We sell radio-controlled toys through retail chains and want a small ducted quadcopter that also drives as a hovercraft in its own hull. One toy with two uses fills a gap in our range for children of 8 and up.

1. Volume: 100,000 a year.
2. It flies indoors without the hull, and drives in the hull on smooth, dry floors.
3. Complete with hull: at most 125 mm wide, 140 mm long, 65 mm high and 50 g. Flying alone: at most 100 x 100 x 35 mm.
4. In the hull it runs for 0.16 hours at a mean 6.7 W and 3.7 V. In the air it runs for at least 6 minutes.
5. Rotors are rated at 30,000 rpm under load; our guarding and noise tests are set up for that.
6. It uses our standard rechargeable pack: 3.7 V, 300 mAh, 25C, 34 x 19 x 10 mm, about 9 g, two-pin plug at 2 mm pitch. The child takes it out to charge.
7. A child changes from flying to driving by hand, without tools or small loose pieces.
8. A foam wing will follow as an accessory. It needs part of the thrust set at 45 degrees, and two small holding points on the craft's outer front.
9. It must survive repeated falls from 1 m onto a hard floor, and meet EN 71 and EN 62115.
10. Our service desk must be able to change a motor without soldering.
11. Works cost: at most 6.50 dollars with pack, without transmitter.

We have our own toolroom, moulding hall, pad printing and assembly lines. Outside suppliers do die casting, stamping, turned parts, springs, blow moulding, foam and textile cutting, circuit boards, motors and packs.

---

**One set of rotors for two jobs**

Flying needs four rotors that lift. Driving needs air under a hull and a push from behind. The obvious way is to leave the quadcopter alone and give the hull its own push fans. That means two more motors, two more ducts and an electrical connector that a child has to mate. At 6.50 dollars I can't afford them. Instead the two front ducts stay level and blow into the hull, while the two rear ones tilt upright and push. Unequal rear thrust steers, so there is no rudder.

A servo could do the tilting, but it adds cost and flying mass for something the child does once per game. The hinge is set by hand.

Next, the rotor size. Flying alone, the craft may be 100 mm square. With a 17 mm gap between the lips for the body, that would allow ducts 41.5 mm across. At a fixed 30,000 rpm, torque rises with the fifth power of diameter, so these would need about twice the torque of 36 mm ducts. I take 36 mm over the lip, on a 53 mm square, which makes 89 mm overall.

The propeller is 31 mm across. For 10 gf (0.098 N) over its 722 mm² of swept area, the ideal power is 0.74 W. If half the shaft power is useful, the motor must give 1.5 W, or 0.47 mN m at 30,000 rpm. A brushed coreless 6 x 15 mm motor is rated at 0.55 mN m, and is far cheaper than a brushless one with its controller. The propeller presses straight onto its 0.8 mm shaft, which runs in two sintered bushes. The flying craft weighs about 27 g, so hovering takes 6.8 gf a rotor. The centre of mass lies about 2 mm aft, which raises the rear pair to 7.3 gf.

Four motors draw 3.6 A at full throttle and 7.2 A at the moment of starting. The pack's 25C rating allows 7.5 A, so there is little in hand, and firmware must hold each motor to 1.8 A.

**A hinge that finds its own place**

Each rear duct could have its own hinge, but then a child can leave them at different angles. One moulded carrier joins both ducts through a 3.2 mm cross shaft. The shaft lies 13.8 mm ahead of the rotor line and 24.7 mm above the floor when docked. Raised, the lips clear the deck by 0.5 mm and their tops reach 56.5 mm.

With the ducts level, thrust tries to lift them off their stop: 2 x 0.098 N x 13.8 mm is 2.7 mN m. A friction hinge would hold that, but it wouldn't find the wing's 45 degrees, or return after a landing has pushed the ducts up. A moulded click arm would stay loaded for months and creep. So a steel coil spring pushes a steel roller, 1.5 x 5 mm, against a cam on the shaft. The spring gives 3.9 N at rest. On a 36 degree ramp, 3.3 mm from the axis, that is 3.9 x 3.3 x tan 36°, or 9.4 mN m before friction helps. The ramps draw the ducts to either stop from about 25 degrees away, and a notch between them is the wing's setting.

Two lugs on the shaft make the stops. Upright, the thrust presses them against the retainer that closes the hinge. Abuse is the harder case: 2 N at a raised lip, 31.8 mm from the hinge, is 64 mN m, or at least 19 N at lugs of 3.3 mm radius. The retainer is therefore 3 mm deep, in acetal, with a hood that runs aft between its screws as a beam.

**Light ducts, stiff middle**

At this volume every structural piece is injection moulded. The duct mouldings are polypropylene: light, and tough enough to flex in a fall. Rings are 0.7 mm thick and leave about 0.8 mm around the propeller. Each motor sleeve hangs on two 1.2 mm spokes and one deep arm. The arm is a channel, so it also carries the motor's leads, and it moulds along the rotor axis without slides. Spokes and arm alone would leave a finger 12 mm of open room between sleeve and ring. A hoop halfway out, 0.8 mm wide and 2 mm deep, ties them together and cuts this to slots of about 6 mm. A finger probe 8.6 mm thick then stops over 2 mm below the blades. The sleeve ends in a rounded stirrup that stops the motor and serves as a landing foot. Crush ribs grip the can without glue. Whether they outlast creep, heat and falls isn't shown; if not, the sleeve needs a catch.

Separate ducts would be simpler to mould, but each would need its own joint to the body. I mould each pair as one piece, fed in the middle so that both ducts fill alike. The front pair also has two small tabs for the wing.

The chassis is ABS, for stiff saddles and screw posts. The pack slides in from astern between two rails and snaps behind two fingers, while a foam pad stops its rattle. An ABS canopy with a 0.95 mm wall covers the board and hinge. All eight screws are the same 1.4 x 4 mm type. The propellers need two moulds, one for each hand. Both run in white for the front and red for the rear, so colour tells the child which end is which.

**The hull and its catch**

The hull is one open polypropylene shell, 0.8 mm thick. A separate plenum floor would spread the air better, but it is another large moulding and more mass. The footprint is about 12,500 mm², so 40 g asks for about 31 Pa. A front rotor at 10 gf gives about 136 Pa across its disc, over four times as much, before leakage and losses.

The front rings sit in collars, and the raised rear rings drop between forked prongs. Clicking the rings home would bend their thin walls. Instead, two hooks in the hull snap over beads on the pack's rails, beside the craft's heaviest item. I estimate 8 to 9 N to pull free, still to be tested. Windows in the channel's floor let the mould form the barbs.

**Wiring, assembly and service**

One board, 0.8 mm thick, carries receiver, motion sensor and four motor switches. Each motor ends in a keyed plug. Its leads pass close to the hinge axis, so tilting hardly stretches them. The supply leads are pinched in a comb, which keeps a tug off the solder.

Motors go into both duct mouldings first. The pad, board and front frame go onto the chassis, then the rear carrier, roller, spring and retainer from above. Motor plugs, canopy, propellers and pack follow. To change a motor, the desk pulls the propeller, removes two canopy screws, unplugs the motor, frees its leads from the arm and pushes it out.

**Against the brief**

- Volume: all mouldings suit 100,000 a year.
- Flying and driving: four rotors at 10 gf lift 40 gf against 27 g, before losses to hoops and grilles. Driving isn't shown until the hull's leaks are worked out and tested.
- Size: met. 112 x 125 x 57 mm with hull (limit 125 x 140 x 65), 89 x 89 x 28 mm alone with level ducts (limit 100 x 100 x 35).
- Mass: met, at about 40 g of 50 g, without grilles.
- Run time in the hull: 0.3 Ah at 6.7 W / 3.7 V is 0.166 hours, with almost nothing in hand; to be tested. If the low-cell cut-off leaves over 3% unused, the buyer must be asked for a larger pack.
- Run time in the air: about 6.9 minutes at an estimated 2.6 A without hoops and finger grilles; to be tested with both.
- Rotor speed under load: to be tested.
- Pack: fits, in a 19.5 x 10.5 mm bay. Whether a child can pull it past the fingers, at an estimated 7 N, is to be tested.
- Change by hand: it needs no tools or loose pieces, since the ducts click upright and the craft snaps in. Whether a child manages the catch's force is to be tested.
- Wing: met, by two tabs and the 45 degree notch, which holds 5.7 N x 4 mm x tan 33°, or 15 mN m, against 2.7 mN m of thrust.
- Falls and toy standards: falls are to be tested, the toy standards are missed. The rings shield the blade tips and the hoops guard them from below, but a finger can enter from above. The board therefore measures each motor's current, so that firmware can stop a blocked rotor. That acts only once the blades have struck, so before release every duct needs a finger grille on its upper face too, removable only with a tool, for motor changes. The model doesn't have these grilles yet. Their screws need a footing on the 0.7 mm rings. They must clear the propeller's hub, which stands 4.7 mm above the lip, pass the canopy as the rear ducts tilt, and fit between the hull's prongs, which now leave the lip only 0.3 mm. They must also be stiff enough that a pressing finger doesn't push them into the blades. What hoops and grilles take from thrust and flying time is to be tested: 6 minutes allow 3.0 A, 0.4 A above the estimate.
- Motor change without soldering: met, since each motor has a plug.
- Cost: not costed; parts, moulding and assembly must be summed against 6.50 dollars before release. Hand tilting, brushed motors, shared propeller moulds and one screw size serve it.

The hull has one weakness that stays open. Its round bow glances off furniture, but puts the cushion's centre about 25 mm ahead of the rotors' middle. The craft rides tail-heavy, and the stern rim skims the floor with an estimated 0.1 N, costing about an eighth of the rear thrust. The stern must move aft, but the 15 mm that the length limit leaves would bring that centre back by only about 8 mm, so the bow must become shorter and blunter too. The hull is for smooth floors only, and doesn't float.

design.py (build123d, millimetres) builds the pieces and their assembly, and ends with product, the parts list, where each made piece names the folder of its shop programs. Its other words: bodies: what moves as one, the first standing still; joins: how the copies of a body hold; joints: a tree, each at 0 in the pose drawn; holds_by: the pair that keeps a setting, or hand, or load; loose: taken away before the rest moves; stops: copies that meet at the end of a range; followers: pushed along until they touch; springs: their two ends; cables: drawn only; order: each copy with the way it comes from, and how far; show: about six seconds of the product at work; yearly: how many are made in a year; spec: the ratings, loads, sizes and flows of such a product; turn: leaves its place by turning; drives: what moves each axis; balances: it walks, flies, swims or balances; tolerances: datums, sizes and fits that matter, by piece. Part 1 of 2:

FILE: design.py
"""Convertible ducted micro quadcopter, rear ducts raised, in its hovercraft hull. The bow is toward -y, the craft's left is +x."""
import functools
import math

from build123d import *


# Layout. Heights count from the floor; the mouldings of the core share this frame, with all four ducts level.
ROTOR = 26.5  # rotor axes from the middle, each way
SHAFT_Y, SHAFT_Z, SHAFT_D = 12.7, 24.7, 3.2  # cross shaft of each pair of ducts; the rear one is the hinge
TILT = 90  # rear ducts, from level to upright
DRAFT, RIB_DRAFT, SHUT_OFF = 1, 0.6, 3  # lean of moulded walls, of ribs, and of the edges of windows

# Duct
RING_R, RING_WALL, RING_Z, RING_TOP, LIP_R = 17, 0.7, 20.8, 26.8, 18
FLARE_Z = 25.2  # where the bell mouth begins
SPOKE_D, SPOKE_ANGLE, SPOKE_RISE, SPOKE_Z = 1.2, 120, 18, 16.1  # their axes climb from SPOKE_Z on the rotor axis
HOOP_R, HOOP_W, HOOP_ABOVE, HOOP_BELOW = 10.1, 0.8, 0.85, 1.15  # a hoop through spokes and arm keeps fingers off the blades from below
SLEEVE_R, SLEEVE_TOP, FOOT_Z, FOOT_WALL, FOOT_ROUND = 3.9, 20.8, 4.5, 0.8, 2.6
STIRRUP_W, WINDOW_TOP = 4.4, 12.5
BORE_DRAFT, STIRRUP_DRAFT = 0.6, 0.8
ARM_W, ARM_ABOVE, ARM_BELOW = 3.4, 1.1, 2.1
GROOVE_W, GROOVE_ROOF = 1.5, 0.3  # the motor leads lie in the arm
CLIP_U, CLIP_L, CLIP_W, CLIP_T = 12.5, 1.8, 0.8, 0.8  # a clip under a window of the arm keeps them there
KNEE_NOTCH_W = 3.8
TAB_ANGLE, TAB_W, TAB_T, TAB_R, TAB_NOTCH_W = 10, 2.2, 0.8, 18.1, 2.8
KNEE_U = (ROTOR - SHAFT_Y) * math.sqrt(2)  # rotor axis to the shaft's end, along the arm

# Front frame's lug and rear hinge
LUG_H, LUG_T, LUG_HALF, LUG_END, LUG_SCREW = 1.9, 1.1, 4.9, -18.6, (2.5, -16.2)  # its height, and what is left under the screws
GATE_PIP_D, GATE_PIP_TOP = 1.6, RING_TOP + 0.1
SADDLE_X, SADDLE_T, SADDLE_L, HINGE_PLAY = 4.3, 1.3, 5.4, 0.25
COLLAR_D, COLLAR_END = 3.8, SADDLE_X - 0.15
STOP_R, STOP_W, STOP_FRONT, STOP_BACK = 3.3, 1.3, 1.5, 0.9  # two lugs; their faces lie so far before and behind the axis when level
# Detent: a spring pushes a roller against the cam. Its ramps draw the ducts onto the level and the upright stop from 25 degrees away,
# and a notch between them is the wing's setting. It holds 20 mN m at a stop, rising to 38, and returns with 4 to 9
CAM_W, CAM_RAMP_R, CAM_RAMP_ANGLE, CAM_NOTCH_ANGLE, CAM_TOOTH_R = 3, 3.9, 36, 33, 0.3  # the angles are pressure angles
ROLLER_D, ROLLER_L, ROLLER_PLAY = 1.5, 5, 0.15
TRACK_W = 0.9  # the roller runs on two tracks, between the cam's pit and the lugs' rooms
ROLLER_REST, ROLLER_WING, ROLLER_CREST = 3.3, 4, 4.6  # its axis from the hinge's: at either stop, in the notch, and over a tooth
SPRING_WIRE, SPRING_OD, SPRING_COILS, SPRING_FREE, SPRING_FITTED = 0.35, 2.2, 9, 7.5, 6  # 2.6 N a mm: 3.9 N at rest, 7.1 over a tooth
SPRING_Y = SHAFT_Y + ROLLER_REST + ROLLER_D / 2
SPRING_END, SPRING_BORE = SPRING_Y + SPRING_FITTED, SPRING_OD + 0.2
HOUSING_PLAN = [(SADDLE_X + SADDLE_T, SHAFT_Y - SADDLE_L / 2), (SADDLE_X + SADDLE_T, SHAFT_Y + 2.5), (4.6, 17.2), (4.1, 20.4), (3.3, 21.5), (2.1, 21.9), (2.1, SPRING_END + 0.95)]
RETAINER_T, RETAINER_H, RETAINER_STEP, RETAINER_SCREW = 1.1, 3, 18.9, (2.75, 19.8)  # under its screws; over the roller, as far aft as the step
RETAINER_CHAMFER, HOOD_KNEE, HOOD_TAIL_H = (0.9, 1.4), 20.4, 1.6  # its flanks and the hood over the spring fall away under the canopy

# Motor, 6 x 15 coreless, and propeller
MOTOR_D, MOTOR_L, MOTOR_TOP = 6, 15, 21.5
MOTOR_GRIP, CRUSH_ANGLES, CRUSH_D = 0.2, (60, 120, 240, 300), 1  # ribs over the windows pinch the can by so much at half their height
AXLE_D, AXLE_L, AXLE_GRIP = 0.8, 5, 0.05
PROP_Z, PROP_R = 22, 15.5
HUB_R, HUB_H, HUB_FOOT_R, HUB_WAIST, HUB_TIP_R = 3.2, 9.5, 3.05, (1.3, 4.2), 0.8
HUB_GATE_D, HUB_WELL_D, HUB_WELL_DEPTH = 0.6, 1.2, 0.25
HUB_BORE_DEPTH = AXLE_L - (PROP_Z - MOTOR_TOP)  # the shaft's end bottoms in the bore, and so sets the gap over the motor
HUB_POCKET_R, HUB_POCKET_H, HUB_BOSS_R = 2.2, 5.5, 1.25
BLADES = 4
BLADE_ROWS = [  # radius; trailing edge y, z; leading edge y, z; camber
    (2, -1.9, 1.7, 2.3, 4.9, 0.35, 1.05),
    (5, -2.3, 1.7, 3.2, 4.9, 0.35, 0.95),
    (8.5, -2.6, 1.8, 2.8, 4.6, 0.3, 0.88),
    (12, -2.9, 2.0, 1.6, 4.2, 0.25, 0.85),
    (15.8, -3.2, 2.2, -0.6, 3.6, 0.15, 0.82),
]
BLADE_EDGES, BLADE_TAPERS = (0.3, 0.4), (1.2, 0.7)  # the trailing and the leading edge's height, and the length over which the section runs out to it

# Canopy
CANOPY_Z, CANOPY_WALL, CANOPY_DRAFT, CANOPY_TAIL = 21, 0.95, 3, 25.6
BACK_ROWS = [  # y; half width and height of the top band's edge; its crown; half width and height of the crease below it
    (26.5, 2.6, 26.3, 0.4, 3.2, 25.6),
    (21, 3.1, 28.7, 0.4, 5.6, 27.1),  # the tail breaks here into flat facets
    (15, 3.3, 30.3, 0.45, 6.7, 28.0),
    (8, 3.4, 31.4, 0.5, 6.8, 28.8),
    (0, 3.4, 31.8, 0.5, 6.8, 29.3),
    (-8, 3.4, 31.6, 0.5, 6.7, 29.0),
]
NOSE_ROWS = [
    BACK_ROWS[-1],
    (-13, 3.4, 30.9, 0.5, 6.5, 28.4),
    (-17.5, 3.4, 30.0, 0.5, 6.2, 27.4),
    (-21, 3.4, 29.1, 0.5, 5.9, 25.5),
    (-23.5, 3.4, 27.7, 0.6, 5.6, 22.6),
    (-26, 3.4, 24.0, 0.8, 5.3, 18.4),
    (-29.2, 3.4, 18.7, 0.9, 5.0, 13.0),
]
SHOULDER_PLAN = [(5.1, -19.6), (12.4, -7.8), (20.3, -4.3), (20.3, 6.6), (12.5, 8.2), (5.3, 18.4)]
SHOULDER_ROWS = [(-21, 25.5), (-10, 28.3), (0, 28.9), (10, 28.3), (20, 26.4)]  # y; height where it meets the back
SHOULDER_ROOT, SHOULDER_KNEE, SHOULDER_MID, SHOULDER_TIP = 5.5, (12, 27.3), (16.5, 26.3), (21, 24.8)
SHOULDER_CORNER, SHOULDER_EDGE = 1, 0.5
BLISTER_FOOT, BLISTER_FOOT_Z = [(7.5, -8), (14.6, -3.8), (14.6, 4.6), (7.5, 10)], 26.5
BLISTER_TOP, BLISTER_TOP_Z = [(7.6, -6), (11.5, -1.6), (11.5, 3), (7.6, 8)], 28.3
VENT_X, VENT_L, VENT_W, VENT_Y, VENT_PITCH, VENT_SWEEP = 16.7, 4.5, 1.3, 1, 2.8, 6
LAMP_AT, LAMP_D, LAMP_RIM_D, LAMP_RIM_Z = (7.9, -10.5), 1.2, 2.2, 27.9
ARCH_W, ARCH_TOP = 4.8, 26.7
CANOPY_SCREW, CANOPY_SEAT = (12.8, 2.2), 22.4

# Chassis and cell
CHASSIS_WALL = 1
FLOOR_Z = CANOPY_Z - CHASSIS_WALL
CHASSIS_PLAN = [(3.3, -27.8), (5.5, -23.8), (6.4, -17.4), *SHOULDER_PLAN[1:5], (7, 15.8), (5.9, 21), (3.8, CANOPY_TAIL)]
SPINE_X, SPINE_H = SADDLE_X + SADDLE_T / 2, 2.3  # two ribs from the front saddles to the rear ones
TIE_PLAN = [(4.4, -14.4), (5.4, -15.2), (3.7, -17), (2.9, -15.6)]  # a web from each front saddle to its post
RAIL_Y, RAIL_T = 7.6, 1.3  # a wall along each flank of the cell, so far each way
LEDGE_YS, LEDGE_L, LEDGE_W, CELL_STOP_W = (-5, 5), 3.6, 3, 8  # ledges on these walls carry it
FINGER_H, FINGER_BARB, FINGER_LEAD = 4.5, 0.65, 1.8  # each wall runs on as a finger, which catches behind the cell; the pair holds 7 N
BARB_LAND, BARB_RETURN = 0.3, 52  # of all catches; the return face's angle to the pull
POST_D, PILOT_D, PILOT_Z, CLEAR_D = 3, 1.1, 21, 1.6
CUP_D = 3.1
LOCATORS = [(0, -25.4, 3, 1), (0, 23.9, 3, 1.05), (18.65, 1.2, 1, 5), (-18.65, 1.2, 1, 5)]  # x, y and size of the ribs that set the canopy
LOCATOR_H = 1
COMB_AT, COMB_TOOTH, COMB_GAP = (-7.45, 8.4), (1.1, 1.6, 3.2), 1  # three teeth pinch the two supply leads
COMB_PITCH = COMB_TOOTH[0] + COMB_GAP
CELL_L, CELL_W, CELL_H, CELL_FRONT, CELL_EDGE = 34, 19, 10, -14, 1.5  # its place keeps the centre of mass within 2 mm of the rotors' middle
CELL_PLAY = 0.5  # the bay is 19.5 x 10.5
CELL_Z = FLOOR_Z - CELL_PLAY - CELL_H
RAIL_X = (CELL_W + CELL_PLAY) / 2
RAIL_OUT = RAIL_X + RAIL_T
PAD_SIZE, PAD_SQUEEZE = (12, 3, 2), 0.7  # foam pad over the cell
PAD_Z = CELL_Z + CELL_H - PAD_SQUEEZE
GRIP_D, GRIP_RIBS, GRIP_PITCH = 3.6, 13, 1.2
PLUG_AT = (-1.5, 25.4, 13.6)
PLUG_SIZE, SOCKET_SIZE, PLUG_IN, PLUG_PITCH, PLUG_GRIP = (6, 3.2, 5.2), (7, 4.4, 6.4), 4, 2, 0.04  # two pins at 2 mm pitch

# Board
BOARD_T, BOARD_CORNER, BOARD_SCREW = 0.8, 0.5, (8.2, 0)
BOARD_HALF = [(3.9, -10.8), (4.8, -9.3), (6.1, -9.3), (6.7, -9.9), (6.7, -10.8), (9, -10.8), (10.8, -7.4), (10.8, 7.2), (8.9, 9.3)]  # the front leads rise through its notches
LED_AT = (LAMP_AT[0], LAMP_AT[1] + 0.4)
JACK_AT, JACK_SIZE, JACK_PITCH = (3, 5.4), (4.3, 4.2, 1.4), 1.2  # a socket for each motor, JST ACH, plugged from above
JACK_PLUG_SIZE = (3.3, 2.8, 1.1)
SUPPLY_PADS, AERIAL_PAD = [(-9.2, 3.4), (-6.9, 3.4)], (0, -9.7)
LEAD_D, SUPPLY_D = 0.45, 1.3
SCREW_D, SCREW_L, SCREW_HEAD_D, SCREW_HEAD_H = 1.4, 4, 2.7, 1.15

# Hull
DECK_Z, BAND_Z = 20, 4
HULL_WALL = 0.8  # an open-bottomed shell
BOW_Y, STERN_Y, DECK_R, FLARE, STERN_CORNER = -36.3, 27.5, 50.6, 5.2, 13
SEAT_R, SEAT_TOP, SKIRT_Z, SEAT_NOTCH_W = 18.2, 26.5, 14.7, 4.6
THROAT_R, SKIRT_GAP_W, SEAT_PLAY = 16.5, 13, 0.1  # the chassis stands on the deck, and the rings just clear their seats
CHANNEL_X, CHANNEL_Z = 11.7, 8.2
CATCH_Y, CATCH_Z, CATCH_W, CATCH_T, CATCH_TOP = -3, 15.2, 5.4, 1.3, 17.8  # two hooks rise from the channel's floor, each in a bay
CATCH_GRIP, CATCH_PLAY, BEAD_W, BEAD_LEAD = 0.75, 0.15, 4, 2  # they snap over beads on the chassis with 7 N and let go at 8 to 9
BAY_X, BAY_L = 14.8, 7.4
CHANNEL_PLAN = [(4.5, -16.6), (8.5, -15.8), (10.1, -14.4), (CHANNEL_X, CATCH_Y - BAY_L / 2), (BAY_X, CATCH_Y - BAY_L / 2), (BAY_X, CATCH_Y + BAY_L / 2), (CHANNEL_X, CATCH_Y + BAY_L / 2), (CHANNEL_X, 40)]
RAMP_Y, RAMP_ANGLE = 12, 3  # behind the cell's ledges the channel's floor climbs to the stern
FORK_W, FORK_T, FORK_TOP, FORK_PLAY, FORK_LEAD = 5, 1.8, 23.4, 0.3, (1.1, 1.6)
DIMPLE_Y, DIMPLE_D = -60.7, 3.5
DIMPLE_DEPTH = DIMPLE_D / 2 / math.tan(math.radians(59))

LOW = (Align.CENTER, Align.CENTER, Align.MIN)


def tan(degrees):
    return math.tan(math.radians(degrees))


def both_sides(half):
    """A plan outline from its left half, bow first."""
    return [*half, *((-x, y) for x, y in reversed(half))]


def pair(at):
    return [(at[0], at[1]), (-at[0], at[1])]


def anticlockwise(points):
    turn = sum(a[0] * b[1] - a[1] * b[0] for a, b in zip(points, [*points[1:], points[0]]))
    return list(points) if turn > 0 else list(points)[::-1]


def inset(points, by):
    """The outline with each side moved inward."""
    corners, out = [Vector(p) for p in anticlockwise(points)], []
    for before, at, after in zip([corners[-1], *corners], corners, [*corners[1:], corners[0]]):
        a, b = (Vector(0, 0, 1).cross(v.normalized()) for v in (at - before, after - at))
        moved = at + (a + b) * (by / (1 + a.dot(b)))
        out.append((moved.X, moved.Y))
    return out


def outline(points, plane=Plane.XY, corner=0):
    """A flat face through the points, facing along the plane's normal."""
    with BuildSketch(plane) as sketch:
        Polygon(*anticlockwise(points), align=None)
        if corner:
            fillet(sketch.vertices(), corner)
    return sketch.sketch


# ---------------------------------------------------------------- ducts
def spoke_z(radius):
    return SPOKE_Z + radius * tan(SPOKE_RISE)


def duct_place(side, end):
    """Where a duct stands, its own x pointing along the arm; end is -1 in front and 1 at the rear."""
    return Location((side * ROTOR, end * ROTOR, 0), math.degrees(math.atan2(-end, -side)))


def tab_turn(side):
    """From a front duct's arm to its tab."""
    return -side * (135 + TAB_ANGLE)


def lead_groove():
    """Under the arm, from the sleeve to the shaft."""
    bend, roof = RING_R - 0.1, SHAFT_Z - SHAFT_D / 2 - 0.1
    start, end = SLEEVE_R + 0.05, KNEE_U + ARM_W
    side = [(start, spoke_z(start) + GROOVE_ROOF), (bend, spoke_z(bend) + GROOVE_ROOF), (KNEE_U - 1, roof), (end, roof), (end, WINDOW_TOP), (start, WINDOW_TOP)]
    with BuildPart() as part:
        extrude(outline(side, Plane.XZ), GROOVE_W, both=True)
        front = both_sides([(GROOVE_W / 2 + (SPOKE_Z - z) * tan(DRAFT), z) for z in (WINDOW_TOP, SHAFT_Z)])
        extrude(outline(front, Plane.YZ), end, mode=Mode.INTERSECT)
    return part.part


CLIP_Z = spoke_z(CLIP_U + CLIP_L / 2) - ARM_BELOW


def clip_window():
    """Through the arm's roof, down to the clip."""
    with BuildPart() as part:
        with BuildSketch(Plane((CLIP_U, 0, CLIP_Z + CLIP_T))):
            Rectangle(CLIP_L + 0.2, GROOVE_W)
        extrude(amount=ARM_BELOW + ARM_ABOVE, taper=-DRAFT)
    return part.part


def motor_bore():
    """The motor's seat with its lead-in, its crush ribs, and room for the leads under it."""
    seat, floor, mouth = MOTOR_TOP - MOTOR_L, (1.1, FOOT_Z + FOOT_WALL), SLEEVE_TOP - 1
    low = MOTOR_D / 2
    waist = low + (WINDOW_TOP - seat) * tan(STIRRUP_DRAFT)
    high = waist + (mouth - WINDOW_TOP) * tan(BORE_DRAFT)
    with BuildPart() as part:
        with BuildSketch(Plane.XZ):
            with BuildLine():
                Polyline((low - 0.55, seat), (low, seat), (waist, WINDOW_TOP), (high, mouth), (high + 0.1, SLEEVE_TOP), (0, SLEEVE_TOP), (0, floor[1]), floor)
                TangentArc(floor, (low - 0.55, seat), tangent=(1, 0))
            make_face()
        revolve(axis=Axis.Z)
        tall, ring = mouth - WINDOW_TOP, (MOTOR_D - MOTOR_GRIP + CRUSH_D) / 2
        foot, neck = (CRUSH_D / 2 + way * tall / 2 * tan(BORE_DRAFT) for way in (1, -1))
        with Locations(*(Rot(0, 0, turn) * Pos(ring, 0, WINDOW_TOP) for turn in CRUSH_ANGLES)):
            Cone(foot, neck, tall, align=LOW, mode=Mode.SUBTRACT)
            with Locations((0, 0, tall)):
                Cone(neck, 0.1, SLEEVE_TOP - mouth, align=LOW, mode=Mode.SUBTRACT)
    return part.part


def sleeve_windows():
    """Two windows, which leave a stirrup under the motor."""
    top, reach = STIRRUP_W / 2, SLEEVE_R + 1
    foot = top - (WINDOW_TOP - FOOT_Z + 1) * tan(SHUT_OFF)
    with BuildPart() as part:
        extrude(outline([(foot, FOOT_Z - 1), (top, WINDOW_TOP), (reach, WINDOW_TOP), (reach, FOOT_Z - 1)], Plane.YZ), reach, both=True)
        mirror(about=Plane.XZ)
    return part.part


def tab_pad():
    """The flat on the ring between tab and notch, drafted against the ring's own lean."""
    with BuildPart() as part:
        for z, wide, proud in ((RING_Z + TAB_T / 2, TAB_W, 0.17), (FLARE_Z, TAB_NOTCH_W, 0.1)):
            with BuildSketch(Plane((RING_R + proud, 0, z))):
                Rectangle(RING_WALL - 0.1, wide, align=(Align.MAX, Align.CENTER))
        loft()
    return part.part


@functools.cache
def duct(tab=None):
    """Ring, spokes, arm and motor sleeve about the rotor axis; tab is the turn from the arm to the ring's tab."""
    inner = RING_R - RING_WALL
    lean = (FLARE_Z - RING_Z) * tan(DRAFT)
    waist = spoke_z(SLEEVE_R)
    with BuildPart() as part:
        with BuildSketch(Plane.XZ):  # ring with its bell mouth
            with BuildLine():
                Polyline((inner + lean, FLARE_Z), (inner, spoke_z(inner)), (inner, RING_Z), (RING_R, RING_Z), (RING_R + lean, FLARE_Z))
                TangentArc((RING_R + lean, FLARE_Z), (LIP_R, RING_TOP - RING_WALL), tangent=(tan(DRAFT), 1))
                Line((LIP_R, RING_TOP - RING_WALL), (LIP_R, RING_TOP))
                TangentArc((inner + lean, FLARE_Z), (LIP_R, RING_TOP), tangent=(tan(3 * DRAFT), 1))
            make_face()
        revolve(axis=Axis.Z)
        with BuildSketch(Plane.XZ):  # sleeve, closed by a rounded foot
            with BuildLine():
                heel = SLEEVE_R - (waist - FOOT_Z - FOOT_ROUND) * tan(DRAFT)
                Polyline((heel - FOOT_ROUND, FOOT_Z), (0, FOOT_Z), (0, SLEEVE_TOP), (SLEEVE_R - (SLEEVE_TOP - waist) * tan(DRAFT), SLEEVE_TOP), (SLEEVE_R, waist), (heel, FOOT_Z + FOOT_ROUND))
                TangentArc((heel - FOOT_ROUND, FOOT_Z), (heel, FOOT_Z + FOOT_ROUND), tangent=(1, 0))
            make_face()
        revolve(axis=Axis.Z)
        start, end = SLEEVE_R - 0.45, RING_R - RING_WALL / 2
        for turn in (SPOKE_ANGLE, -SPOKE_ANGLE):
            with BuildSketch(Rot(0, 0, turn) * Plane((start, 0, spoke_z(start)), z_dir=(1, 0, tan(SPOKE_RISE))).location):
                Circle(SPOKE_D / 2)
            extrude(amount=(end - start) / math.cos(math.radians(SPOKE_RISE)))
        hoop = [(-1, -HOOP_BELOW), (1, -HOOP_BELOW), (1, 0), (1, HOOP_ABOVE), (-1, HOOP_ABOVE), (-1, 0)]  # side and height of its section's corners
        revolve(outline([(HOOP_R + side * (HOOP_W / 2 - abs(high) * tan(DRAFT)), spoke_z(HOOP_R) + high) for side, high in hoop], Plane.XZ), Axis.Z)
        with Locations((RING_R, 0, SHAFT_Z)):  # the lip is open above the arm
            Box(4, KNEE_NOTCH_W, 4, align=LOW, mode=Mode.SUBTRACT)
        with BuildSketch(Plane.XZ, mode=Mode.PRIVATE) as side_view:  # arm, rising outside the ring to the shaft
            with BuildLine():
                knee, root, heel = ARM_W / 2, MOTOR_D / 4, RING_R + 0.3
                top, under = Vector(KNEE_U, SHAFT_Z) + Vector(knee, 0).rotate(Axis.Z, 120), Vector(KNEE_U, SHAFT_Z) + Vector(knee, 0).rotate(Axis.Z, -45)
                Polyline(under, (heel, spoke_z(heel) - ARM_BELOW), (root, spoke_z(root) - ARM_BELOW), (root, spoke_z(root) + ARM_ABOVE), (end, spoke_z(end) + ARM_ABOVE), (end, SHAFT_Z), top)
                ThreePointArc(top, (KNEE_U + knee, SHAFT_Z), under)
            make_face()
        with BuildPart():
            extrude(side_view.sketch, ARM_W / 2, both=True)
            for side in (1, -1):  # draft on the knee's cheeks
                wedge = [(side * ARM_W / 2, SHAFT_Z), (side * (ARM_W / 2 - 6 * tan(DRAFT)), SHAFT_Z - 6), (side * ARM_W, SHAFT_Z - 6), (side * ARM_W, SHAFT_Z)]
                extrude(outline(wedge, Plane.YZ.offset(end)), 6, mode=Mode.SUBTRACT)
        add(lead_groove(), mode=Mode.SUBTRACT)
        add(clip_window(), mode=Mode.SUBTRACT)
        with Locations((CLIP_U, GROOVE_W / 2 - CLIP_W, CLIP_Z)):
            Box(CLIP_L, CLIP_W + 0.2, CLIP_T, align=(Align.CENTER, Align.MIN, Align.MIN))
        add(motor_bore(), mode=Mode.SUBTRACT)
        add(sleeve_windows(), mode=Mode.SUBTRACT)
        if tab is not None:
            with Locations(Rot(0, 0, tab)):
                with Locations((RING_R, 0, FLARE_Z)):  # the lip is open above the tab
                    Box(4, TAB_NOTCH_W, 4, align=LOW, mode=Mode.SUBTRACT)
                add(tab_pad())
                with Locations((inner + 0.3, 0, RING_Z)):
                    Box(TAB_R - inner - 0.3, TAB_W, TAB_T, align=(Align.MIN, Align.CENTER, Align.MIN))
    return part.part


def shaft_plane(end):
    return Plane((0, end * SHAFT_Y, SHAFT_Z), x_dir=(0, 1, 0), z_dir=(1, 0, 0))


FRONT_GATE, REAR_GATE = (0, -SHAFT_Y - 1), (0, SHAFT_Y)


def make_front_frame():
    with BuildPart() as part:
        for side in (1, -1):
            with Locations(duct_place(side, -1)):
                add(duct(tab_turn(side)))
        with BuildSketch(shaft_plane(-1)):
            Circle(SHAFT_D / 2)
        extrude(amount=SHAFT_Y, both=True)
        with BuildSketch(Plane.XY.offset(SHAFT_Z)):  # a deep lug, whose screws draw the shaft into its saddles
            with Locations((0, (LUG_END - SHAFT_Y) / 2)):
                Rectangle(2 * LUG_HALF, -LUG_END - SHAFT_Y)
            fillet(vertices().group_by(Axis.Y)[0], -LUG_END + LUG_SCREW[1] - 0.1)
        extrude(amount=LUG_H, taper=DRAFT)
        with Locations(*((x, y, SHAFT_Z + LUG_T) for x, y in pair(LUG_SCREW))):
            Cylinder(CLEAR_D / 2, 4, mode=Mode.SUBTRACT)
            Cylinder(SCREW_HEAD_D / 2 + 0.15, LUG_H, align=LOW, mode=Mode.SUBTRACT)
        with Locations((*FRONT_GATE, SHAFT_Z)):
            Cone(GATE_PIP_D / 2 + 0.1, GATE_PIP_D / 2, GATE_PIP_TOP - SHAFT_Z, align=LOW)
    return part.part


def cam_profile():
    """About the hinge, ducts level, x aft: two round ramps that mirror each other about the wing's notch."""
    rest, notch = Vector(ROLLER_REST, 0), Vector(ROLLER_WING - ROLLER_D / 2 / math.cos(math.radians(CAM_NOTCH_ANGLE)), 0)
    centre = rest - Vector(CAM_RAMP_R + ROLLER_D / 2, 0).rotate(Axis.Z, CAM_RAMP_ANGLE)
    flanks = [notch + Vector(CAM_RAMP_R, 0).rotate(Axis.Z, way * (90 - CAM_NOTCH_ANGLE)) for way in (-1, 1)]
    with BuildSketch() as sketch:
        with Locations(centre):
            Circle(CAM_RAMP_R)
        with Locations((-centre.Y, -centre.X)):
            Circle(CAM_RAMP_R, mode=Mode.INTERSECT)
        Polygon(*(corner.rotate(Axis.Z, -TILT / 2) for corner in (notch, *flanks)), align=None, mode=Mode.SUBTRACT)
        fillet(sketch.vertices().sort_by_distance((0, 0, 0))[-2:], CAM_TOOTH_R)
    return sketch.sketch


def make_rear_carrier():
    with BuildPart() as part:
        for side in (1, -1):
            with Locations(duct_place(side, 1)):
                add(duct())
        with BuildSketch(shaft_plane(1)):
            Circle(SHAFT_D / 2)
        extrude(amount=SHAFT_Y, both=True)
        with BuildSketch(shaft_plane(1)):  # a collar sets it between the saddles
            Circle(COLLAR_D / 2)
        extrude(amount=COLLAR_END, both=True)
        for side in (1, -1):
            with BuildSketch(shaft_plane(1).offset(side * (COLLAR_END - STOP_W / 2))):  # stop lugs
                with Locations((-STOP_FRONT, 0)):
                    Rectangle(STOP_FRONT + STOP_BACK, STOP_R, align=(Align.MIN, Align.MAX))
                Circle(STOP_R, mode=Mode.INTERSECT)
            extrude(amount=STOP_W / 2, both=True)
        extrude(shaft_plane(1) * cam_profile(), CAM_W / 2, both=True)
        with Locations((*REAR_GATE, SHAFT_Z)):
            Cone(GATE_PIP_D / 2 + 0.1, GATE_PIP_D / 2, GATE_PIP_TOP - SHAFT_Z, align=LOW)
    return part.part


# ---------------------------------------------------------------- propellers
def blade_line(row, hand, face=0):
    """Points of a blade's section from the trailing to the leading edge; face is 1 for its upper side, -1 for its lower and 0 for its camber line."""
    _, y0, z0, y1, z1, camber, thick = row
    trailing, leading = (length / math.hypot(y1 - y0, z1 - z0) for length in BLADE_TAPERS)
    stations = [(0, BLADE_EDGES[0]), (trailing, 0.93 * thick), ((1 + trailing - leading) / 2, thick), (1 - leading, 0.93 * thick), (1, BLADE_EDGES[1])]
    return [(hand * (y0 + at * (y1 - y0)), z0 + at * (z1 - z0) + 4 * camber * at * (1 - at) + face * high / 2) for at, high in stations]


def propeller(hand):
    """Four blades on a bullet hub; hand is 1 if it turns anticlockwise seen from its tip."""
    bore = (AXLE_D - AXLE_GRIP) / 2
    with BuildPart(mode=Mode.PRIVATE) as blade:
        for row in BLADE_ROWS:
            upper, lower = (blade_line(row, hand, face) for face in (1, -1))
            with BuildSketch(Plane.YZ.offset(row[0])):
                with BuildLine():
                    Spline(*upper)
                    Line(upper[-1], lower[-1])
                    Spline(*lower[::-1])
                    Line(lower[0], upper[0])
                make_face()
        loft()
        Cylinder(PROP_R, HUB_H, align=LOW, mode=Mode.INTERSECT)
    with BuildPart() as part:
        with BuildSketch(Plane.XZ):
            with BuildLine():
                Polyline((HUB_TIP_R, HUB_H), (0, HUB_H), (0, 0), (HUB_FOOT_R, 0), (HUB_R, HUB_WAIST[0]), (HUB_R, HUB_WAIST[1]))
                Spline((HUB_R, HUB_WAIST[1]), (0.7 * HUB_R, HUB_H - 1.7), (HUB_TIP_R, HUB_H), tangents=((0, 1), (-1, 0.45)))
            make_face()
        revolve(axis=Axis.Z)
        with PolarLocations(0, BLADES):
            add(blade.part)
        lean = HUB_POCKET_H * tan(DRAFT)
        revolve(outline([(HUB_BOSS_R - lean, 0), (HUB_POCKET_R + lean, 0), (HUB_POCKET_R, HUB_POCKET_H), (HUB_BOSS_R, HUB_POCKET_H)], Plane.XZ), Axis.Z, mode=Mode.SUBTRACT)
        revolve(outline([(0, 0), (bore + 0.2, 0), (bore, 0.4), (bore, HUB_BORE_DEPTH), (0, HUB_BORE_DEPTH)], Plane.XZ), Axis.Z, mode=Mode.SUBTRACT)
        gate, well, floor = HUB_GATE_D / 2, HUB_WELL_D / 2, HUB_H - HUB_WELL_DEPTH
        revolve(outline([(gate, floor), (well - 0.1, floor), (well, HUB_H), (gate, HUB_H)], Plane.XZ), Axis.Z, mode=Mode.SUBTRACT)
    return part.part


def make_propeller_ccw():
    return propeller(1)


def make_propeller_cw():
    return propeller(-1)


# ---------------------------------------------------------------- canopy
def even_rows(rows, count):
    """So many rows at even steps, on smooth curves through the given ones."""
    rates = [[(v - u) / (b[0] - a[0]) for u, v in zip(a, b)] for a, b in zip(rows, rows[1:])]
    slopes = [rates[0], *([2 * p * q / (p + q) if p * q > 0 else 0 for p, q in zip(a, b)] for a, b in zip(rates, rates[1:])), rates[-1]]
    out = []
    for i in range(count):
        y = rows[0][0] + (rows[-1][0] - rows[0][0]) * i / (count - 1)
        k = min(sum(row[0] > y for row in rows[1:]), len(rows) - 2)
        h = rows[k + 1][0] - rows[k][0]
        t = (y - rows[k][0]) / h
        out.append([(1 + 2 * t) * (1 - t) ** 2 * a + t * (1 - t) ** 2 * h * p + t * t * (3 - 2 * t) * b + t * t * (t - 1) * h * q for a, b, p, q in zip(rows[k], rows[k + 1], slopes[k], slopes[k + 1])])
    return out


def inset_rows(rows, wall):
    """The rows of the back, moved in square to its skin."""
    out = []
    for k, (y, top, top_z, crown, crease, crease_z) in enumerate(rows):
        before, after = rows[max(k - 1, 0)], rows[min(k + 1, len(rows) - 1)]
        slope = math.atan((after[2] - before[2]) / (after[0] - before[0]))
        out.append((y + wall * math.sin(slope), top - 0.35 * wall, top_z - wall * math.cos(slope), crown, crease - wall, crease_z - 0.45 * wall * math.cos(slope)))
    return out


def across(y):
    return Plane((0, y, 0), x_dir=(1, 0, 0), z_dir=(0, -1, 0))


@functools.cache
def canopy_body(wall=0.0):
    """The canopy as a solid, or what lies a wall's thickness inside it; it runs on below the rim."""
    foot, joint = 10, len(BACK_ROWS)
    rows = inset_rows(BACK_ROWS + even_rows(NOSE_ROWS, 15)[1:], wall)
    with BuildPart(mode=Mode.PRIVATE) as back:
        for run in (rows[:2], rows[1:joint], rows[joint - 1 :]):
            for y, top, top_z, crown, crease, crease_z in run:
                base = crease + (crease_z - foot) * tan(CANOPY_DRAFT)
                with BuildSketch(across(y)):
                    with BuildLine():
                        Polyline((-top, top_z), (-crease, crease_z), (-base, foot), (base, foot), (crease, crease_z), (top, top_z))
                        ThreePointArc((top, top_z), (0, top_z + crown), (-top, top_z))
                    make_face()
            loft()
        split(bisect_by=Plane((0, CANOPY_TAIL - wall, CANOPY_Z), z_dir=(0, 1, tan(2 * CANOPY_DRAFT))), keep=Keep.BOTTOM)
    with BuildPart(mode=Mode.PRIVATE) as roof:
        knee, mid, tip = ((x, z - 1.03 * wall) for x, z in (SHOULDER_KNEE, SHOULDER_MID, SHOULDER_TIP))
        for y, root_z in SHOULDER_ROWS:
            root = (SHOULDER_ROOT, root_z - 1.05 * wall)
            middle = (0, root[1] + 0.3)
            with BuildSketch(across(y)):
                with BuildLine():
                    Polyline(tip, (tip[0], foot), (0, foot), middle)
                    Spline(middle, root, knee, mid, tip)
                make_face()
        loft()
    with BuildPart(mode=Mode.PRIVATE) as shoulder:
        plan = [*SHOULDER_PLAN, (0.5, SHOULDER_PLAN[-1][1]), (0.5, SHOULDER_PLAN[0][1])]
        loft([outline(inset(plan, wall + rise * tan(CANOPY_DRAFT)), Plane.XY.offset(CANOPY_Z + rise), SHOULDER_CORNER) for rise in (-2, 10)], ruled=True)
        add(roof.part, mode=Mode.INTERSECT)
        if not wall:
            fillet(shoulder.faces().sort_by(Axis.Z)[-1].edges(), SHOULDER_EDGE)
        loft([outline(BLISTER_FOOT, Plane.XY.offset(BLISTER_FOOT_Z - 1.1 * wall)), outline(BLISTER_TOP, Plane.XY.offset(BLISTER_TOP_Z - 1.1 * wall))], ruled=True)
    with BuildPart() as body:
        add(back.part)
        add(shoulder.part)
        mirror(shoulder.part, Plane.YZ)
    return body.part


def arch(end, grow=0.0):
    """The opening in both flanks for a cross shaft and the leads."""
    half, spring = ARCH_W / 2 + grow, ARCH_TOP - ARCH_W / 2
    with BuildSketch(Plane.YZ) as sketch:
        with BuildLine():
            y, splay = end * SHAFT_Y, (spring - CANOPY_Z + 1) * tan(CANOPY_DRAFT)
            Polyline((y - half, spring), (y - half - splay, CANOPY_Z - 1), (y + half + splay, CANOPY_Z - 1), (y + half, spring))
            ThreePointArc((y + half, spring), (y, ARCH_TOP + grow), (y - half, spring))
        make_face()
    return sketch.sketch


def make_canopy():
    with BuildPart(mode=Mode.PRIVATE) as room:
        add(canopy_body(CANOPY_WALL))
        with Locations(*((x, y, CANOPY_SEAT) for x, y in pair(CANOPY_SCREW))):  # screw bosses
            Cone(POST_D / 2 - 0.1, POST_D / 2, 6, align=LOW, mode=Mode.SUBTRACT)
    with BuildPart() as part:
        add(canopy_body())
        split(bisect_by=Plane.XY.offset(CANOPY_Z))
        add(room.part, mode=Mode.SUBTRACT)
        for end in (1, -1):
            extrude(arch(end), SHAFT_Y + 1, both=True, mode=Mode.SUBTRACT)
        with BuildSketch(Plane.XY.offset(CANOPY_SEAT + 1)):  # three vents on each shoulder
            for side in (1, -1):
                with Locations(*((side * VENT_X, VENT_Y + k * VENT_PITCH) for k in (-1, 0, 1))):
                    RectangleRounded(VENT_L, VENT_W, 0.2, rotation=side * VENT_SWEEP)
        extrude(amount=6, mode=Mode.SUBTRACT)
        with Locations(*((x, y, LAMP_RIM_Z) for x, y in pair(LAMP_AT))):  # the lamps shine through two dished holes
            Cylinder(LAMP_D / 2, 4, mode=Mode.SUBTRACT)
            Cone(LAMP_D / 2 - 0.1, LAMP_RIM_D / 2 + 0.4, 1.6, mode=Mode.SUBTRACT)
        with Locations(*((x, y, CANOPY_SEAT) for x, y in pair(CANOPY_SCREW))):
            Cylinder(PILOT_D / 2, SCREW_L - CHASSIS_WALL + 0.6, align=LOW, mode=Mode.SUBTRACT)
    return part.part


# ---------------------------------------------------------------- chassis and hinge
POSTS = [*pair(LUG_SCREW), *pair(BOARD_SCREW), *pair(RETAINER_SCREW)]
BEAD_X = RAIL_OUT + CATCH_PLAY + CATCH_GRIP


def catch_z(x):
    """The face on which hook and bead meet."""
    return CATCH_Z - (x - RAIL_OUT - CATCH_PLAY) / tan(BARB_RETURN)


def window(x0, x1, y, long, bottom, top, leans):
    """The room for the mould's steel beside a catch or ledge, from its end at bottom; leans: its inner and outer face's."""
    with BuildPart() as part:
        for z in (bottom, top):
            inner, outer, half = x0 - abs(z - bottom) * tan(leans[0]), x1 + abs(z - bottom) * tan(leans[1]), long / 2 + abs(z - bottom) * tan(SHUT_OFF)
            with BuildSketch(Plane(((inner + outer) / 2, y, z))):
                Rectangle(outer - inner, 2 * half)
        loft()
    return part.part


def chassis_windows():
    """Over the left ledges, and over the left bead."""
    wall = RAIL_X + (FLOOR_Z - CELL_Z) * tan(RIB_DRAFT) + 0.01
    ledges = [window(RAIL_X - LEDGE_W, wall, y, LEDGE_L, CELL_Z, CANOPY_Z, (SHUT_OFF, RIB_DRAFT)) for y in LEDGE_YS]
    return ledges, window(RAIL_OUT - 0.08, BEAD_X + 0.2, CATCH_Y, BEAD_W, catch_z(BEAD_X) - BARB_LAND / 2, CANOPY_Z, (RIB_DRAFT, SHUT_OFF))


def cell_rail():
    """The left wall of the cell's bay, with its ledges and the finger behind the cell."""
    end, tip = CELL_FRONT + CELL_L, CELL_W / 2 - FINGER_BARB
    root, land = (end + (CELL_W / 2 - x) / tan(BARB_RETURN) for x in (RAIL_X, tip))
    last, foot = land + BARB_LAND + FINGER_LEAD, CELL_Z - CHASSIS_WALL
    plan = [(RAIL_X, -RAIL_Y), (RAIL_OUT, -RAIL_Y), (RAIL_OUT, last), (RAIL_X + 0.1, last), (tip, land + BARB_LAND), (tip, land), (RAIL_X, root)]
    with BuildPart() as part:
        extrude(outline(plan, Plane.XY.offset(FLOOR_Z)), foot - FLOOR_Z, taper=RIB_DRAFT)
        side = [(RAIL_Y - 0.5, foot), (RAIL_Y + 2, FLOOR_Z - FINGER_H), (last + 1, FLOOR_Z - FINGER_H), (last + 1, foot)]
        extrude(outline(side, Plane.YZ), CELL_W, mode=Mode.SUBTRACT)
        with Locations(*((RAIL_X - LEDGE_W, y, foot) for y in LEDGE_YS)):
            Box(LEDGE_W + 0.5, LEDGE_L, CHASSIS_WALL, align=(Align.MIN, Align.CENTER, Align.MIN))
    return part.part


def hull_bead():
    root, low = RAIL_OUT - 0.3, catch_z(BEAD_X) - BARB_LAND
    with BuildPart() as part:
        extrude(outline([(root, catch_z(root)), (BEAD_X, catch_z(BEAD_X)), (BEAD_X, low), (root, low - BEAD_LEAD - 0.5)], across(CATCH_Y)), BEAD_W / 2 - 0.05, both=True)
    return part.part


def hinge_rooms(up):
    """What cam, lugs, roller and spring need in the chassis (up is -1) or in the retainer (1)."""
    pit, lane, front = CAM_W / 2 + 0.2, ROLLER_L / 2 + ROLLER_PLAY, SHAFT_Y - (STOP_FRONT if up < 0 else SADDLE_L)
    collar, lug, tooth, rear = (SHAFT_Y + radius + 0.3 for radius in (COLLAR_D / 2, STOP_R, ROLLER_CREST - ROLLER_D / 2, ROLLER_CREST + ROLLER_D / 2 - 0.15))
    beside = [(SADDLE_X, lug), (pit + TRACK_W, lug), (pit + TRACK_W, collar)] if up < 0 else [(SADDLE_X, collar)]
    with BuildPart() as part:
        extrude(outline(both_sides([(SADDLE_X, front), *beside, (pit, collar), (pit, tooth)]), Plane.XY.offset(SHAFT_Z)), up * (SHAFT_Z - CANOPY_Z), taper=RIB_DRAFT)
        with BuildPart():  # the roller's lane; in the retainer its end is round, which leaves a web under the screws' seats
            extrude(outline(both_sides([(lane, SHAFT_Y), (lane, rear)]), Plane.XY.offset(SHAFT_Z)), up * (ROLLER_D + ROLLER_PLAY) / 2)
            if up > 0:
                fillet(edges().group_by(Axis.Y)[-1].sort_by(Axis.Z)[-1], ROLLER_D / 2)
        if up > 0:
            extrude(outline(both_sides([(SADDLE_X, SHAFT_Y), (SADDLE_X, lug)]), Plane.XY.offset(SHAFT_Z)), STOP_BACK)
        with BuildSketch(across(SPRING_END)):
            with Locations((0, SHAFT_Z)):
                Circle(SPRING_BORE / 2)
        extrude(amount=SPRING_END - SPRING_Y + 1)
        with BuildSketch(shaft_plane(1)):
            Circle((SHAFT_D + HINGE_PLAY) / 2)
        extrude(amount=SADDLE_X + SADDLE_T + 0.2, both=True)
    return part.part


def housing_core():
    """Hollows the detent's housing from below."""
    with BuildPart() as part:
        with BuildSketch(Plane((0, (SPRING_Y + SPRING_END) / 2 + 0.5, FLOOR_Z))):
            RectangleRounded(SPRING_BORE, SPRING_FITTED - 1, 0.5)
        extrude(amount=SHAFT_Z - SPRING_BORE / 2 - CHASSIS_WALL - FLOOR_Z, taper=DRAFT)
    return part.part


def pad_pocket(grow=0.0):
    """The pad's seat in the deck; grown by a wall, the blister over it."""
    with BuildPart() as part:
        with BuildSketch(Plane.XY.offset(FLOOR_Z)):
            Rectangle(*(size + 0.3 + 2 * grow for size in PAD_SIZE[:2]))
        extrude(amount=PAD_Z + PAD_SIZE[2] + grow - FLOOR_Z, taper=DRAFT)
    return part.part


def make_cell_pad():
    """Self-adhesive foam, drawn at its free thickness."""
    with BuildPart() as part:
        with BuildSketch():
            RectangleRounded(*PAD_SIZE[:2], 0.5)
        extrude(amount=PAD_SIZE[2])
    return part.part


def make_chassis():
    ledge_windows, bead_window = chassis_windows()
    with BuildPart() as part:
        extrude(outline(both_sides(CHASSIS_PLAN), Plane.XY.offset(FLOOR_Z), SHOULDER_CORNER), CHASSIS_WALL)
        add(pad_pocket(CHASSIS_WALL))
        with BuildSketch(Plane.XY.offset(CANOPY_Z)):  # spine
            with Locations(*pair((SPINE_X, 0))):
                Rectangle(CHASSIS_WALL, 2 * SHAFT_Y - SADDLE_L + 1)
        extrude(amount=SPINE_H, taper=RIB_DRAFT)
        add(pad_pocket(), mode=Mode.SUBTRACT)
        for shape, mode in ((cell_rail(), Mode.ADD), *((room, Mode.SUBTRACT) for room in (*ledge_windows, bead_window)), (hull_bead(), Mode.ADD)):  # the cell's bay
            add([shape, shape.mirror(Plane.YZ)], mode=mode)
        with BuildSketch(Plane.XY.offset(FLOOR_Z)):  # the cell's front stop
            with Locations((0, CELL_FRONT - 0.55)):
                Rectangle(CELL_STOP_W, 1.1)
        extrude(amount=-CELL_H / 2, taper=DRAFT)
        with Locations(*((x, y, CANOPY_Z) for x, y in (*pair(LUG_SCREW), *pair(BOARD_SCREW)))):  # posts for front frame and board
            Cone(POST_D / 2 + 0.05, POST_D / 2 - 0.05, SHAFT_Z - CANOPY_Z, align=LOW)
        with BuildSketch(Plane.XY.offset(CANOPY_Z)):  # front saddles
            with Locations(*pair((SPINE_X, -SHAFT_Y))):
                Rectangle(SADDLE_T + 0.1, SADDLE_L)
        extrude(amount=SHAFT_Z - CANOPY_Z - 0.3, taper=DRAFT)
        for side in (1, -1):
            extrude(outline([(side * x, y) for x, y in TIE_PLAN], Plane.XY.offset(CANOPY_Z)), SPINE_H + 0.6, taper=RIB_DRAFT)
        with BuildSketch(shaft_plane(-1)):
            Circle(SHAFT_D / 2 + 0.02)
        extrude(amount=SHAFT_Y, both=True, mode=Mode.SUBTRACT)
        extrude(outline(both_sides(HOUSING_PLAN), Plane.XY.offset(CANOPY_Z)), SHAFT_Z - CANOPY_Z, taper=RIB_DRAFT)  # rear saddles and the detent's housing
        add(hinge_rooms(-1), mode=Mode.SUBTRACT)
        with Locations((0, SHAFT_Y, SHAFT_Z - STOP_FRONT)):  # its low front wall is the level stop
            Box(2 * SADDLE_X, SADDLE_L, STOP_FRONT, align=(Align.CENTER, Align.MAX, Align.MIN), mode=Mode.SUBTRACT)
        add(housing_core(), mode=Mode.SUBTRACT)
        with BuildPart():  # comb
            with BuildSketch(Plane((*COMB_AT, CANOPY_Z))), GridLocations(COMB_PITCH, 0, 3, 1):
                RectangleRounded(*COMB_TOOTH[:2], 0.4)
            extrude(amount=COMB_TOOTH[2], taper=RIB_DRAFT)
            chamfer(edges().group_by(Axis.Z)[-1], 0.25)
        for x, y, wide, long in LOCATORS:
            with Locations((x, y, CANOPY_Z)):
                Box(wide, long, LOCATOR_H, align=LOW)
        with Locations(*((x, y, FLOOR_Z) for x, y in pair(CANOPY_SCREW))):  # cups that sink the canopy's screws
            Cone(CUP_D / 2 + CHASSIS_WALL, CUP_D / 2 + CHASSIS_WALL - 0.1, CANOPY_SEAT - FLOOR_Z, align=LOW)
            Cone(CUP_D / 2, CUP_D / 2 - 0.05, CANOPY_SEAT - CHASSIS_WALL - FLOOR_Z, align=LOW, mode=Mode.SUBTRACT)
            Cylinder(CLEAR_D / 2, 4, align=LOW, mode=Mode.SUBTRACT)
        with Locations(*((x, y, PILOT_Z) for x, y in POSTS)):
            Cylinder(PILOT_D / 2, 5, align=LOW, mode=Mode.SUBTRACT)
    return part.part


def make_retainer():
    """Caps both hinge saddles, shuts roller and spring in, and stops the carrier upright."""
    plan = outline(both_sides(HOUSING_PLAN), Plane.XY.offset(SHAFT_Z))
    with BuildPart() as part:
        extrude(plan, RETAINER_H)
        chamfer(edges().group_by(Axis.Z)[-1].filter_by(lambda edge: abs(edge.center().X) > SADDLE_X), *RETAINER_CHAMFER, reference=faces().sort_by(Axis.Z)[-1])
        with Locations((0, RETAINER_STEP, SHAFT_Z + RETAINER_T)):
            Box(4 * SADDLE_X, SHAFT_Y, RETAINER_H, align=(Align.CENTER, Align.MIN, Align.MIN), mode=Mode.SUBTRACT)
        half, tail = HOUSING_PLAN[-1]
        hood = [(RETAINER_STEP, 0), (RETAINER_STEP, RETAINER_H), (HOOD_KNEE, RETAINER_H), (tail, HOOD_TAIL_H), (tail, 0)]
        extrude(outline([(y, SHAFT_Z + high) for y, high in hood], Plane.YZ), half, both=True)  # the hood is the beam that takes the caps' and the stop's load past the screws to the tail
        for side in (1, -1):
            with BuildPart():  # cap
                with BuildSketch(shaft_plane(1).offset(side * SPINE_X)):
                    Circle(SADDLE_L / 2 - 0.05)
                    split(bisect_by=Plane.XZ, keep=Keep.BOTTOM)
                extrude(amount=SADDLE_T / 2, both=True)
                chamfer(edges().filter_by(GeomType.CIRCLE).sort_by(Axis.X)[-1 if side > 0 else 0], 0.3)  # clear of the canopy
        add(hinge_rooms(1), mode=Mode.SUBTRACT)
        with Locations(*((x, y, SHAFT_Z + RETAINER_T) for x, y in pair(RETAINER_SCREW))):
            Cylinder(CLEAR_D / 2, 4, mode=Mode.SUBTRACT)
            Cylinder(SCREW_HEAD_D / 2 + 0.08, RETAINER_H, align=LOW, mode=Mode.SUBTRACT)
    return part.part


def make_detent_spring():
    """Compression spring at its fitted length."""
    with BuildPart() as part:
        with BuildSketch():
            Circle(SPRING_OD / 2)
            Circle(SPRING_OD / 2 - SPRING_WIRE, mode=Mode.SUBTRACT)
        extrude(amount=SPRING_FITTED)
    return part.part


BOARD_PLAN = both_sides(BOARD_HALF)

def make_board():
    """Flight controller, receiver and four motor switches."""
    with BuildPart() as part:
        extrude(outline(BOARD_PLAN, corner=BOARD_CORNER), BOARD_T)
        with Locations(*pair(BOARD_SCREW)):
            Cylinder(CLEAR_D / 2, 4, mode=Mode.SUBTRACT)
    return part.part


# ---------------------------------------------------------------- hull
def hull_plan(z, grow):
    """The hull's outline at a height, so much outside the deck's edge."""
    half = DECK_R + grow
    with BuildSketch(Plane.XY.offset(z)) as sketch:
        with BuildLine():
            FilletPolyline((half, BOW_Y), (half, STERN_Y + grow), (-half, STERN_Y + grow), (-half, BOW_Y), radius=STERN_CORNER + grow)
            ThreePointArc((-half, BOW_Y), (0, BOW_Y - half), (half, BOW_Y))
        make_face()
    return sketch.sketch


@functools.cache
def hull_body(wall=0.0):
    """The hull as a solid with its channel and dimple, or what lies a wall's thickness inside it."""
    slope = FLARE / (DECK_Z - BAND_Z)
    side = wall * math.hypot(1, slope)
    with BuildPart() as body:
        extrude(hull_plan(BAND_Z, FLARE - side), DECK_Z - wall - BAND_Z, taper=math.degrees(math.atan(slope)))
        if not wall:
            fillet(body.edges().group_by(Axis.Z)[-1], 0.6)
        extrude(hull_plan(0, FLARE - side + BAND_Z * tan(DRAFT)), BAND_Z, taper=DRAFT)
        with BuildPart(mode=Mode.SUBTRACT):  # channel for the cell, open to the stern
            with BuildSketch(Plane.XY.offset(DECK_Z + 1)):
                add(outline(both_sides(CHANNEL_PLAN)))
                offset(amount=wall + 0.3, kind=Kind.INTERSECTION)
            extrude(amount=CHANNEL_Z - wall - DECK_Z - 1, taper=1.5 * DRAFT)
            split(bisect_by=Plane((0, RAMP_Y, CHANNEL_Z - wall), z_dir=(0, -tan(RAMP_ANGLE), 1)))
        with Locations((0, DIMPLE_Y, DECK_Z - DIMPLE_DEPTH - 1.2 * wall)):  # the sprue's dimple
            Cone(0, DIMPLE_D, 2 * DIMPLE_DEPTH, align=LOW, mode=Mode.SUBTRACT)
    return body.part


HOOK_X, BARB_W = BEAD_X + CATCH_PLAY, BEAD_W + 2 * CATCH_PLAY  # the arm is wider than its barb, and covers the window's edge


def hook_window():
    """Through the channel's floor, up to the left hook's barb."""
    return window(RAIL_OUT + CATCH_PLAY - 0.1, HOOK_X + 0.05, CATCH_Y, BARB_W, CATCH_Z + BARB_LAND / 2, CHANNEL_Z - HULL_WALL, (SHUT_OFF, RIB_DRAFT))


def hook():
    """The left hook, which holds the chassis down on the deck."""
    tip, root, lean = RAIL_OUT + CATCH_PLAY, CHANNEL_Z - HULL_WALL / 2, (CATCH_TOP - CHANNEL_Z) * tan(RIB_DRAFT)
    back = HOOK_X + CATCH_T
    arm = [(HOOK_X + lean, root), (back + lean, root), (back, CATCH_TOP), (HOOK_X + 0.3, CATCH_TOP), (HOOK_X, CATCH_TOP - 0.6), (HOOK_X, catch_z(HOOK_X))]
    barb = [(HOOK_X + 0.3, catch_z(HOOK_X)), *arm[3:5], (tip, CATCH_Z + BARB_LAND), (tip, CATCH_Z), arm[-1]]
    with BuildPart() as part:
        extrude(outline(arm, across(CATCH_Y)), CATCH_W, both=True)
        extrude(outline(barb, across(CATCH_Y)), BARB_W / 2, both=True)
        with BuildSketch(Plane((HOOK_X, CATCH_Y, root))):
            Rectangle(CATCH_W, CATCH_W)
        extrude(amount=DECK_Z - root, taper=RIB_DRAFT, mode=Mode.INTERSECT)
    return part.part


def make_hull():
    """One open chamber, for smooth floors: it doesn't float. The stern rim skims with 0.1 N, whose drag is an eighth of the rear thrust."""
    outer, up, down, seat = SEAT_R + HULL_WALL, (SEAT_TOP - DECK_Z) * tan(DRAFT), (DECK_Z - SKIRT_Z) * tan(DRAFT), RING_Z - SEAT_PLAY
    with BuildPart(mode=Mode.PRIVATE) as collar:  # collar with a seat for the ring, and a skirt under the deck
        revolve(outline([(THROAT_R, seat - HULL_WALL), (SEAT_R - down, seat - HULL_WALL), (SEAT_R, SKIRT_Z), (outer - down, SKIRT_Z), (outer + up, DECK_Z - HULL_WALL / 2), (outer, SEAT_TOP), (SEAT_R + 0.3, SEAT_TOP), (SEAT_R + 0.15, SEAT_TOP - 0.4), (SEAT_R + 0.05, seat), (THROAT_R, seat)], Plane.XZ), Axis.Z)
        with Locations((SEAT_R, 0, seat - HULL_WALL)):  # the arm passes here
            Box(6, SEAT_NOTCH_W, 8, align=LOW, mode=Mode.SUBTRACT)
        extrude(outline([(-SKIRT_GAP_W / 2, SKIRT_Z - 1), (SKIRT_GAP_W / 2, SKIRT_Z - 1), (SKIRT_GAP_W / 2 - 0.4, DECK_Z - HULL_WALL), (0.4 - SKIRT_GAP_W / 2, DECK_Z - HULL_WALL)], Plane.YZ), outer + 1, mode=Mode.SUBTRACT)
    front, back = SHAFT_Y + SHAFT_Z - RING_TOP - FORK_PLAY, SHAFT_Y + SHAFT_Z - RING_Z + FORK_PLAY
    with BuildPart(mode=Mode.PRIVATE) as fork:  # takes an upright rear ring, and leads it in
        with BuildSketch(Plane.XY.offset(DECK_Z)):
            with Locations((0, front - FORK_T / 2), (0, back + FORK_T / 2)):
                Rectangle(FORK_W, FORK_T)
        extrude(amount=FORK_TOP - DECK_Z, taper=DRAFT)
        mouth = [(front, FORK_TOP - FORK_LEAD[1]), (back, FORK_TOP - FORK_LEAD[1]), (back + FORK_LEAD[0], FORK_TOP), (front - FORK_LEAD[0], FORK_TOP)]
        extrude(outline(mouth, Plane.YZ), FORK_W, both=True, mode=Mode.SUBTRACT)
        rest = SHAFT_Z + ROTOR - SHAFT_Y - RING_R - 0.2
        with Locations((0, back + FORK_T / 2, DECK_Z)):
            Box(HULL_WALL, FLARE_Z - RING_Z + FORK_PLAY, rest - DECK_Z, align=(Align.CENTER, Align.MAX, Align.MIN))
    with BuildPart() as part:
        add(hull_body())
        add(hull_body(HULL_WALL), mode=Mode.SUBTRACT)
        with Locations(*(duct_place(side, -1) for side in (1, -1))):
            Cylinder(SEAT_R + HULL_WALL / 2, 2 * SEAT_TOP, mode=Mode.SUBTRACT)
            add(collar.part)
        with Locations(*pair((ROTOR, 0))):
            add(fork.part)
        for shape, mode in ((hook_window(), Mode.SUBTRACT), (hook(), Mode.ADD)):
            add([shape, shape.mirror(Plane.YZ)], mode=mode)
    return part.part


# ---------------------------------------------------------------- bought parts
def turned(points):
    with BuildPart() as part:
        revolve(outline(points, Plane.XZ), Axis.Z)
    return part.part


CAN_R, CAP_L, TUBE_R, BUSH_R, BUSH_L, TUBE_L = MOTOR_D / 2 - 0.3, 1.6, 1.05, 0.8, 1.2, 10.6


def make_motor_can():
    """Drawn can and bearing tube; the origin is on the front face."""
    r = MOTOR_D / 2
    return turned([(BUSH_R, 0), (r - 0.3, 0), (r, -0.3), (r, -MOTOR_L), (CAN_R, -MOTOR_L), (CAN_R, -0.4), (TUBE_R, -0.4), (TUBE_R, -TUBE_L), (BUSH_R, -TUBE_L)])


def make_motor_magnet():
    return turned([(TUBE_R, -2), (2, -2), (2, -TUBE_L), (TUBE_R, -TUBE_L)])


def make_motor_bush():
    return turned([(AXLE_D / 2 + 0.01, 0), (BUSH_R, 0), (BUSH_R, -BUSH_L), (AXLE_D / 2 + 0.01, -BUSH_L)])


def make_motor_brush_cap():
    top = CAP_L - MOTOR_L
    return turned([(0, -MOTOR_L), (CAN_R, -MOTOR_L), (CAN_R, top + 1), (1.2, top + 1), (1.2, top - 0.8), (0, top - 0.8)])


def make_motor_rotor():
    """Shaft, commutator and bell-shaped winding."""
    r, hub, end = AXLE_D / 2, -TUBE_L - 0.2, CAP_L - MOTOR_L - 0.78
    return turned([(0, AXLE_L), (r - 0.1, AXLE_L), (r, AXLE_L - 0.2), (r, hub), (2.2, hub), (2.2, -1), (2.55, -1), (2.55, hub - 0.9), (0.75, hub - 0.9), (0.75, end + 0.4), (r, end + 0.4), (r, end), (0, end)])


def make_cell():
    """Pouch cell, with a ribbed grip at its rear end; the origin is under its front end."""
    with BuildPart() as part:
        with BuildSketch(across(0)):
            RectangleRounded(CELL_W, CELL_H, CELL_EDGE, align=(Align.CENTER, Align.MIN))
        extrude(amount=-CELL_L)
        chamfer(part.faces().sort_by(Axis.Y)[0].edges(), 0.8)
        with Locations((0, CELL_L - 0.2, CELL_H - GRIP_D / 2 - 0.1)):
            Cylinder(GRIP_D / 2 - 0.3, GRIP_RIBS * GRIP_PITCH, rotation=(0, 90, 0))
            with GridLocations(GRIP_PITCH, 0, GRIP_RIBS, 1):
                Cylinder(GRIP_D / 2, GRIP_PITCH / 2, rotation=(0, 90, 0))
    return part.part


def plug_nose(less=0.0):
    """Keyed by two cut corners."""
    with BuildPart() as part:
        Box(PLUG_SIZE[0], PLUG_SIZE[1] - less, PLUG_SIZE[2] - less, align=(Align.MIN, Align.CENTER, Align.CENTER))
        chamfer(part.edges().filter_by(Axis.X).group_by(Axis.Y)[0], 0.6)
    return part.part


def make_cell_plug():
    """The origin is on its nose; the leads leave toward +x."""
    with BuildPart() as part:
        add(plug_nose())
        with Locations((PLUG_SIZE[0], 0, 0)):
            Box(0.8, PLUG_SIZE[1] + 0.8, PLUG_SIZE[2] + 0.8, align=(Align.MAX, Align.CENTER, Align.CENTER))
    return part.part


def make_power_socket():
    with BuildPart() as part:
        with Locations((PLUG_IN, 0, 0)):
            Box(*SOCKET_SIZE, align=(Align.MAX, Align.CENTER, Align.CENTER))
        fillet(part.edges().filter_by(Axis.X), 0.5)
        add(plug_nose(PLUG_GRIP), mode=Mode.SUBTRACT)
    return part.part


def jack_plug_body(less=0.0):
    """Keyed by two cut corners; the origin is on the board, under the socket's middle, and the leads leave toward +x."""
    long, wide, high = JACK_PLUG_SIZE
    with BuildPart() as part:
        with Locations((0, 0, JACK_SIZE[2] - high)):
            Box(long - less, wide - less, high, align=LOW)
        chamfer(part.edges().filter_by(Axis.Z).group_by(Axis.X)[0], 0.5)
    return part.part


def make_motor_plug():
    with BuildPart() as part:
        add(jack_plug_body())
    return part.part


def make_motor_socket():
    with BuildPart() as part:
        Box(*JACK_SIZE, align=LOW)
        add(jack_plug_body(PLUG_GRIP), mode=Mode.SUBTRACT)
        with Locations((JACK_SIZE[0] / 2, 0, JACK_SIZE[2])):  # notch for the leads
            Box(JACK_PLUG_SIZE[0] / 2, JACK_PITCH + 0.7, JACK_SIZE[2], mode=Mode.SUBTRACT)
    return part.part


def make_roller():
    with BuildPart() as part:
        Cylinder(ROLLER_D / 2, ROLLER_L, align=LOW)
        chamfer(part.edges().filter_by(GeomType.CIRCLE), 0.15)
    return part.part
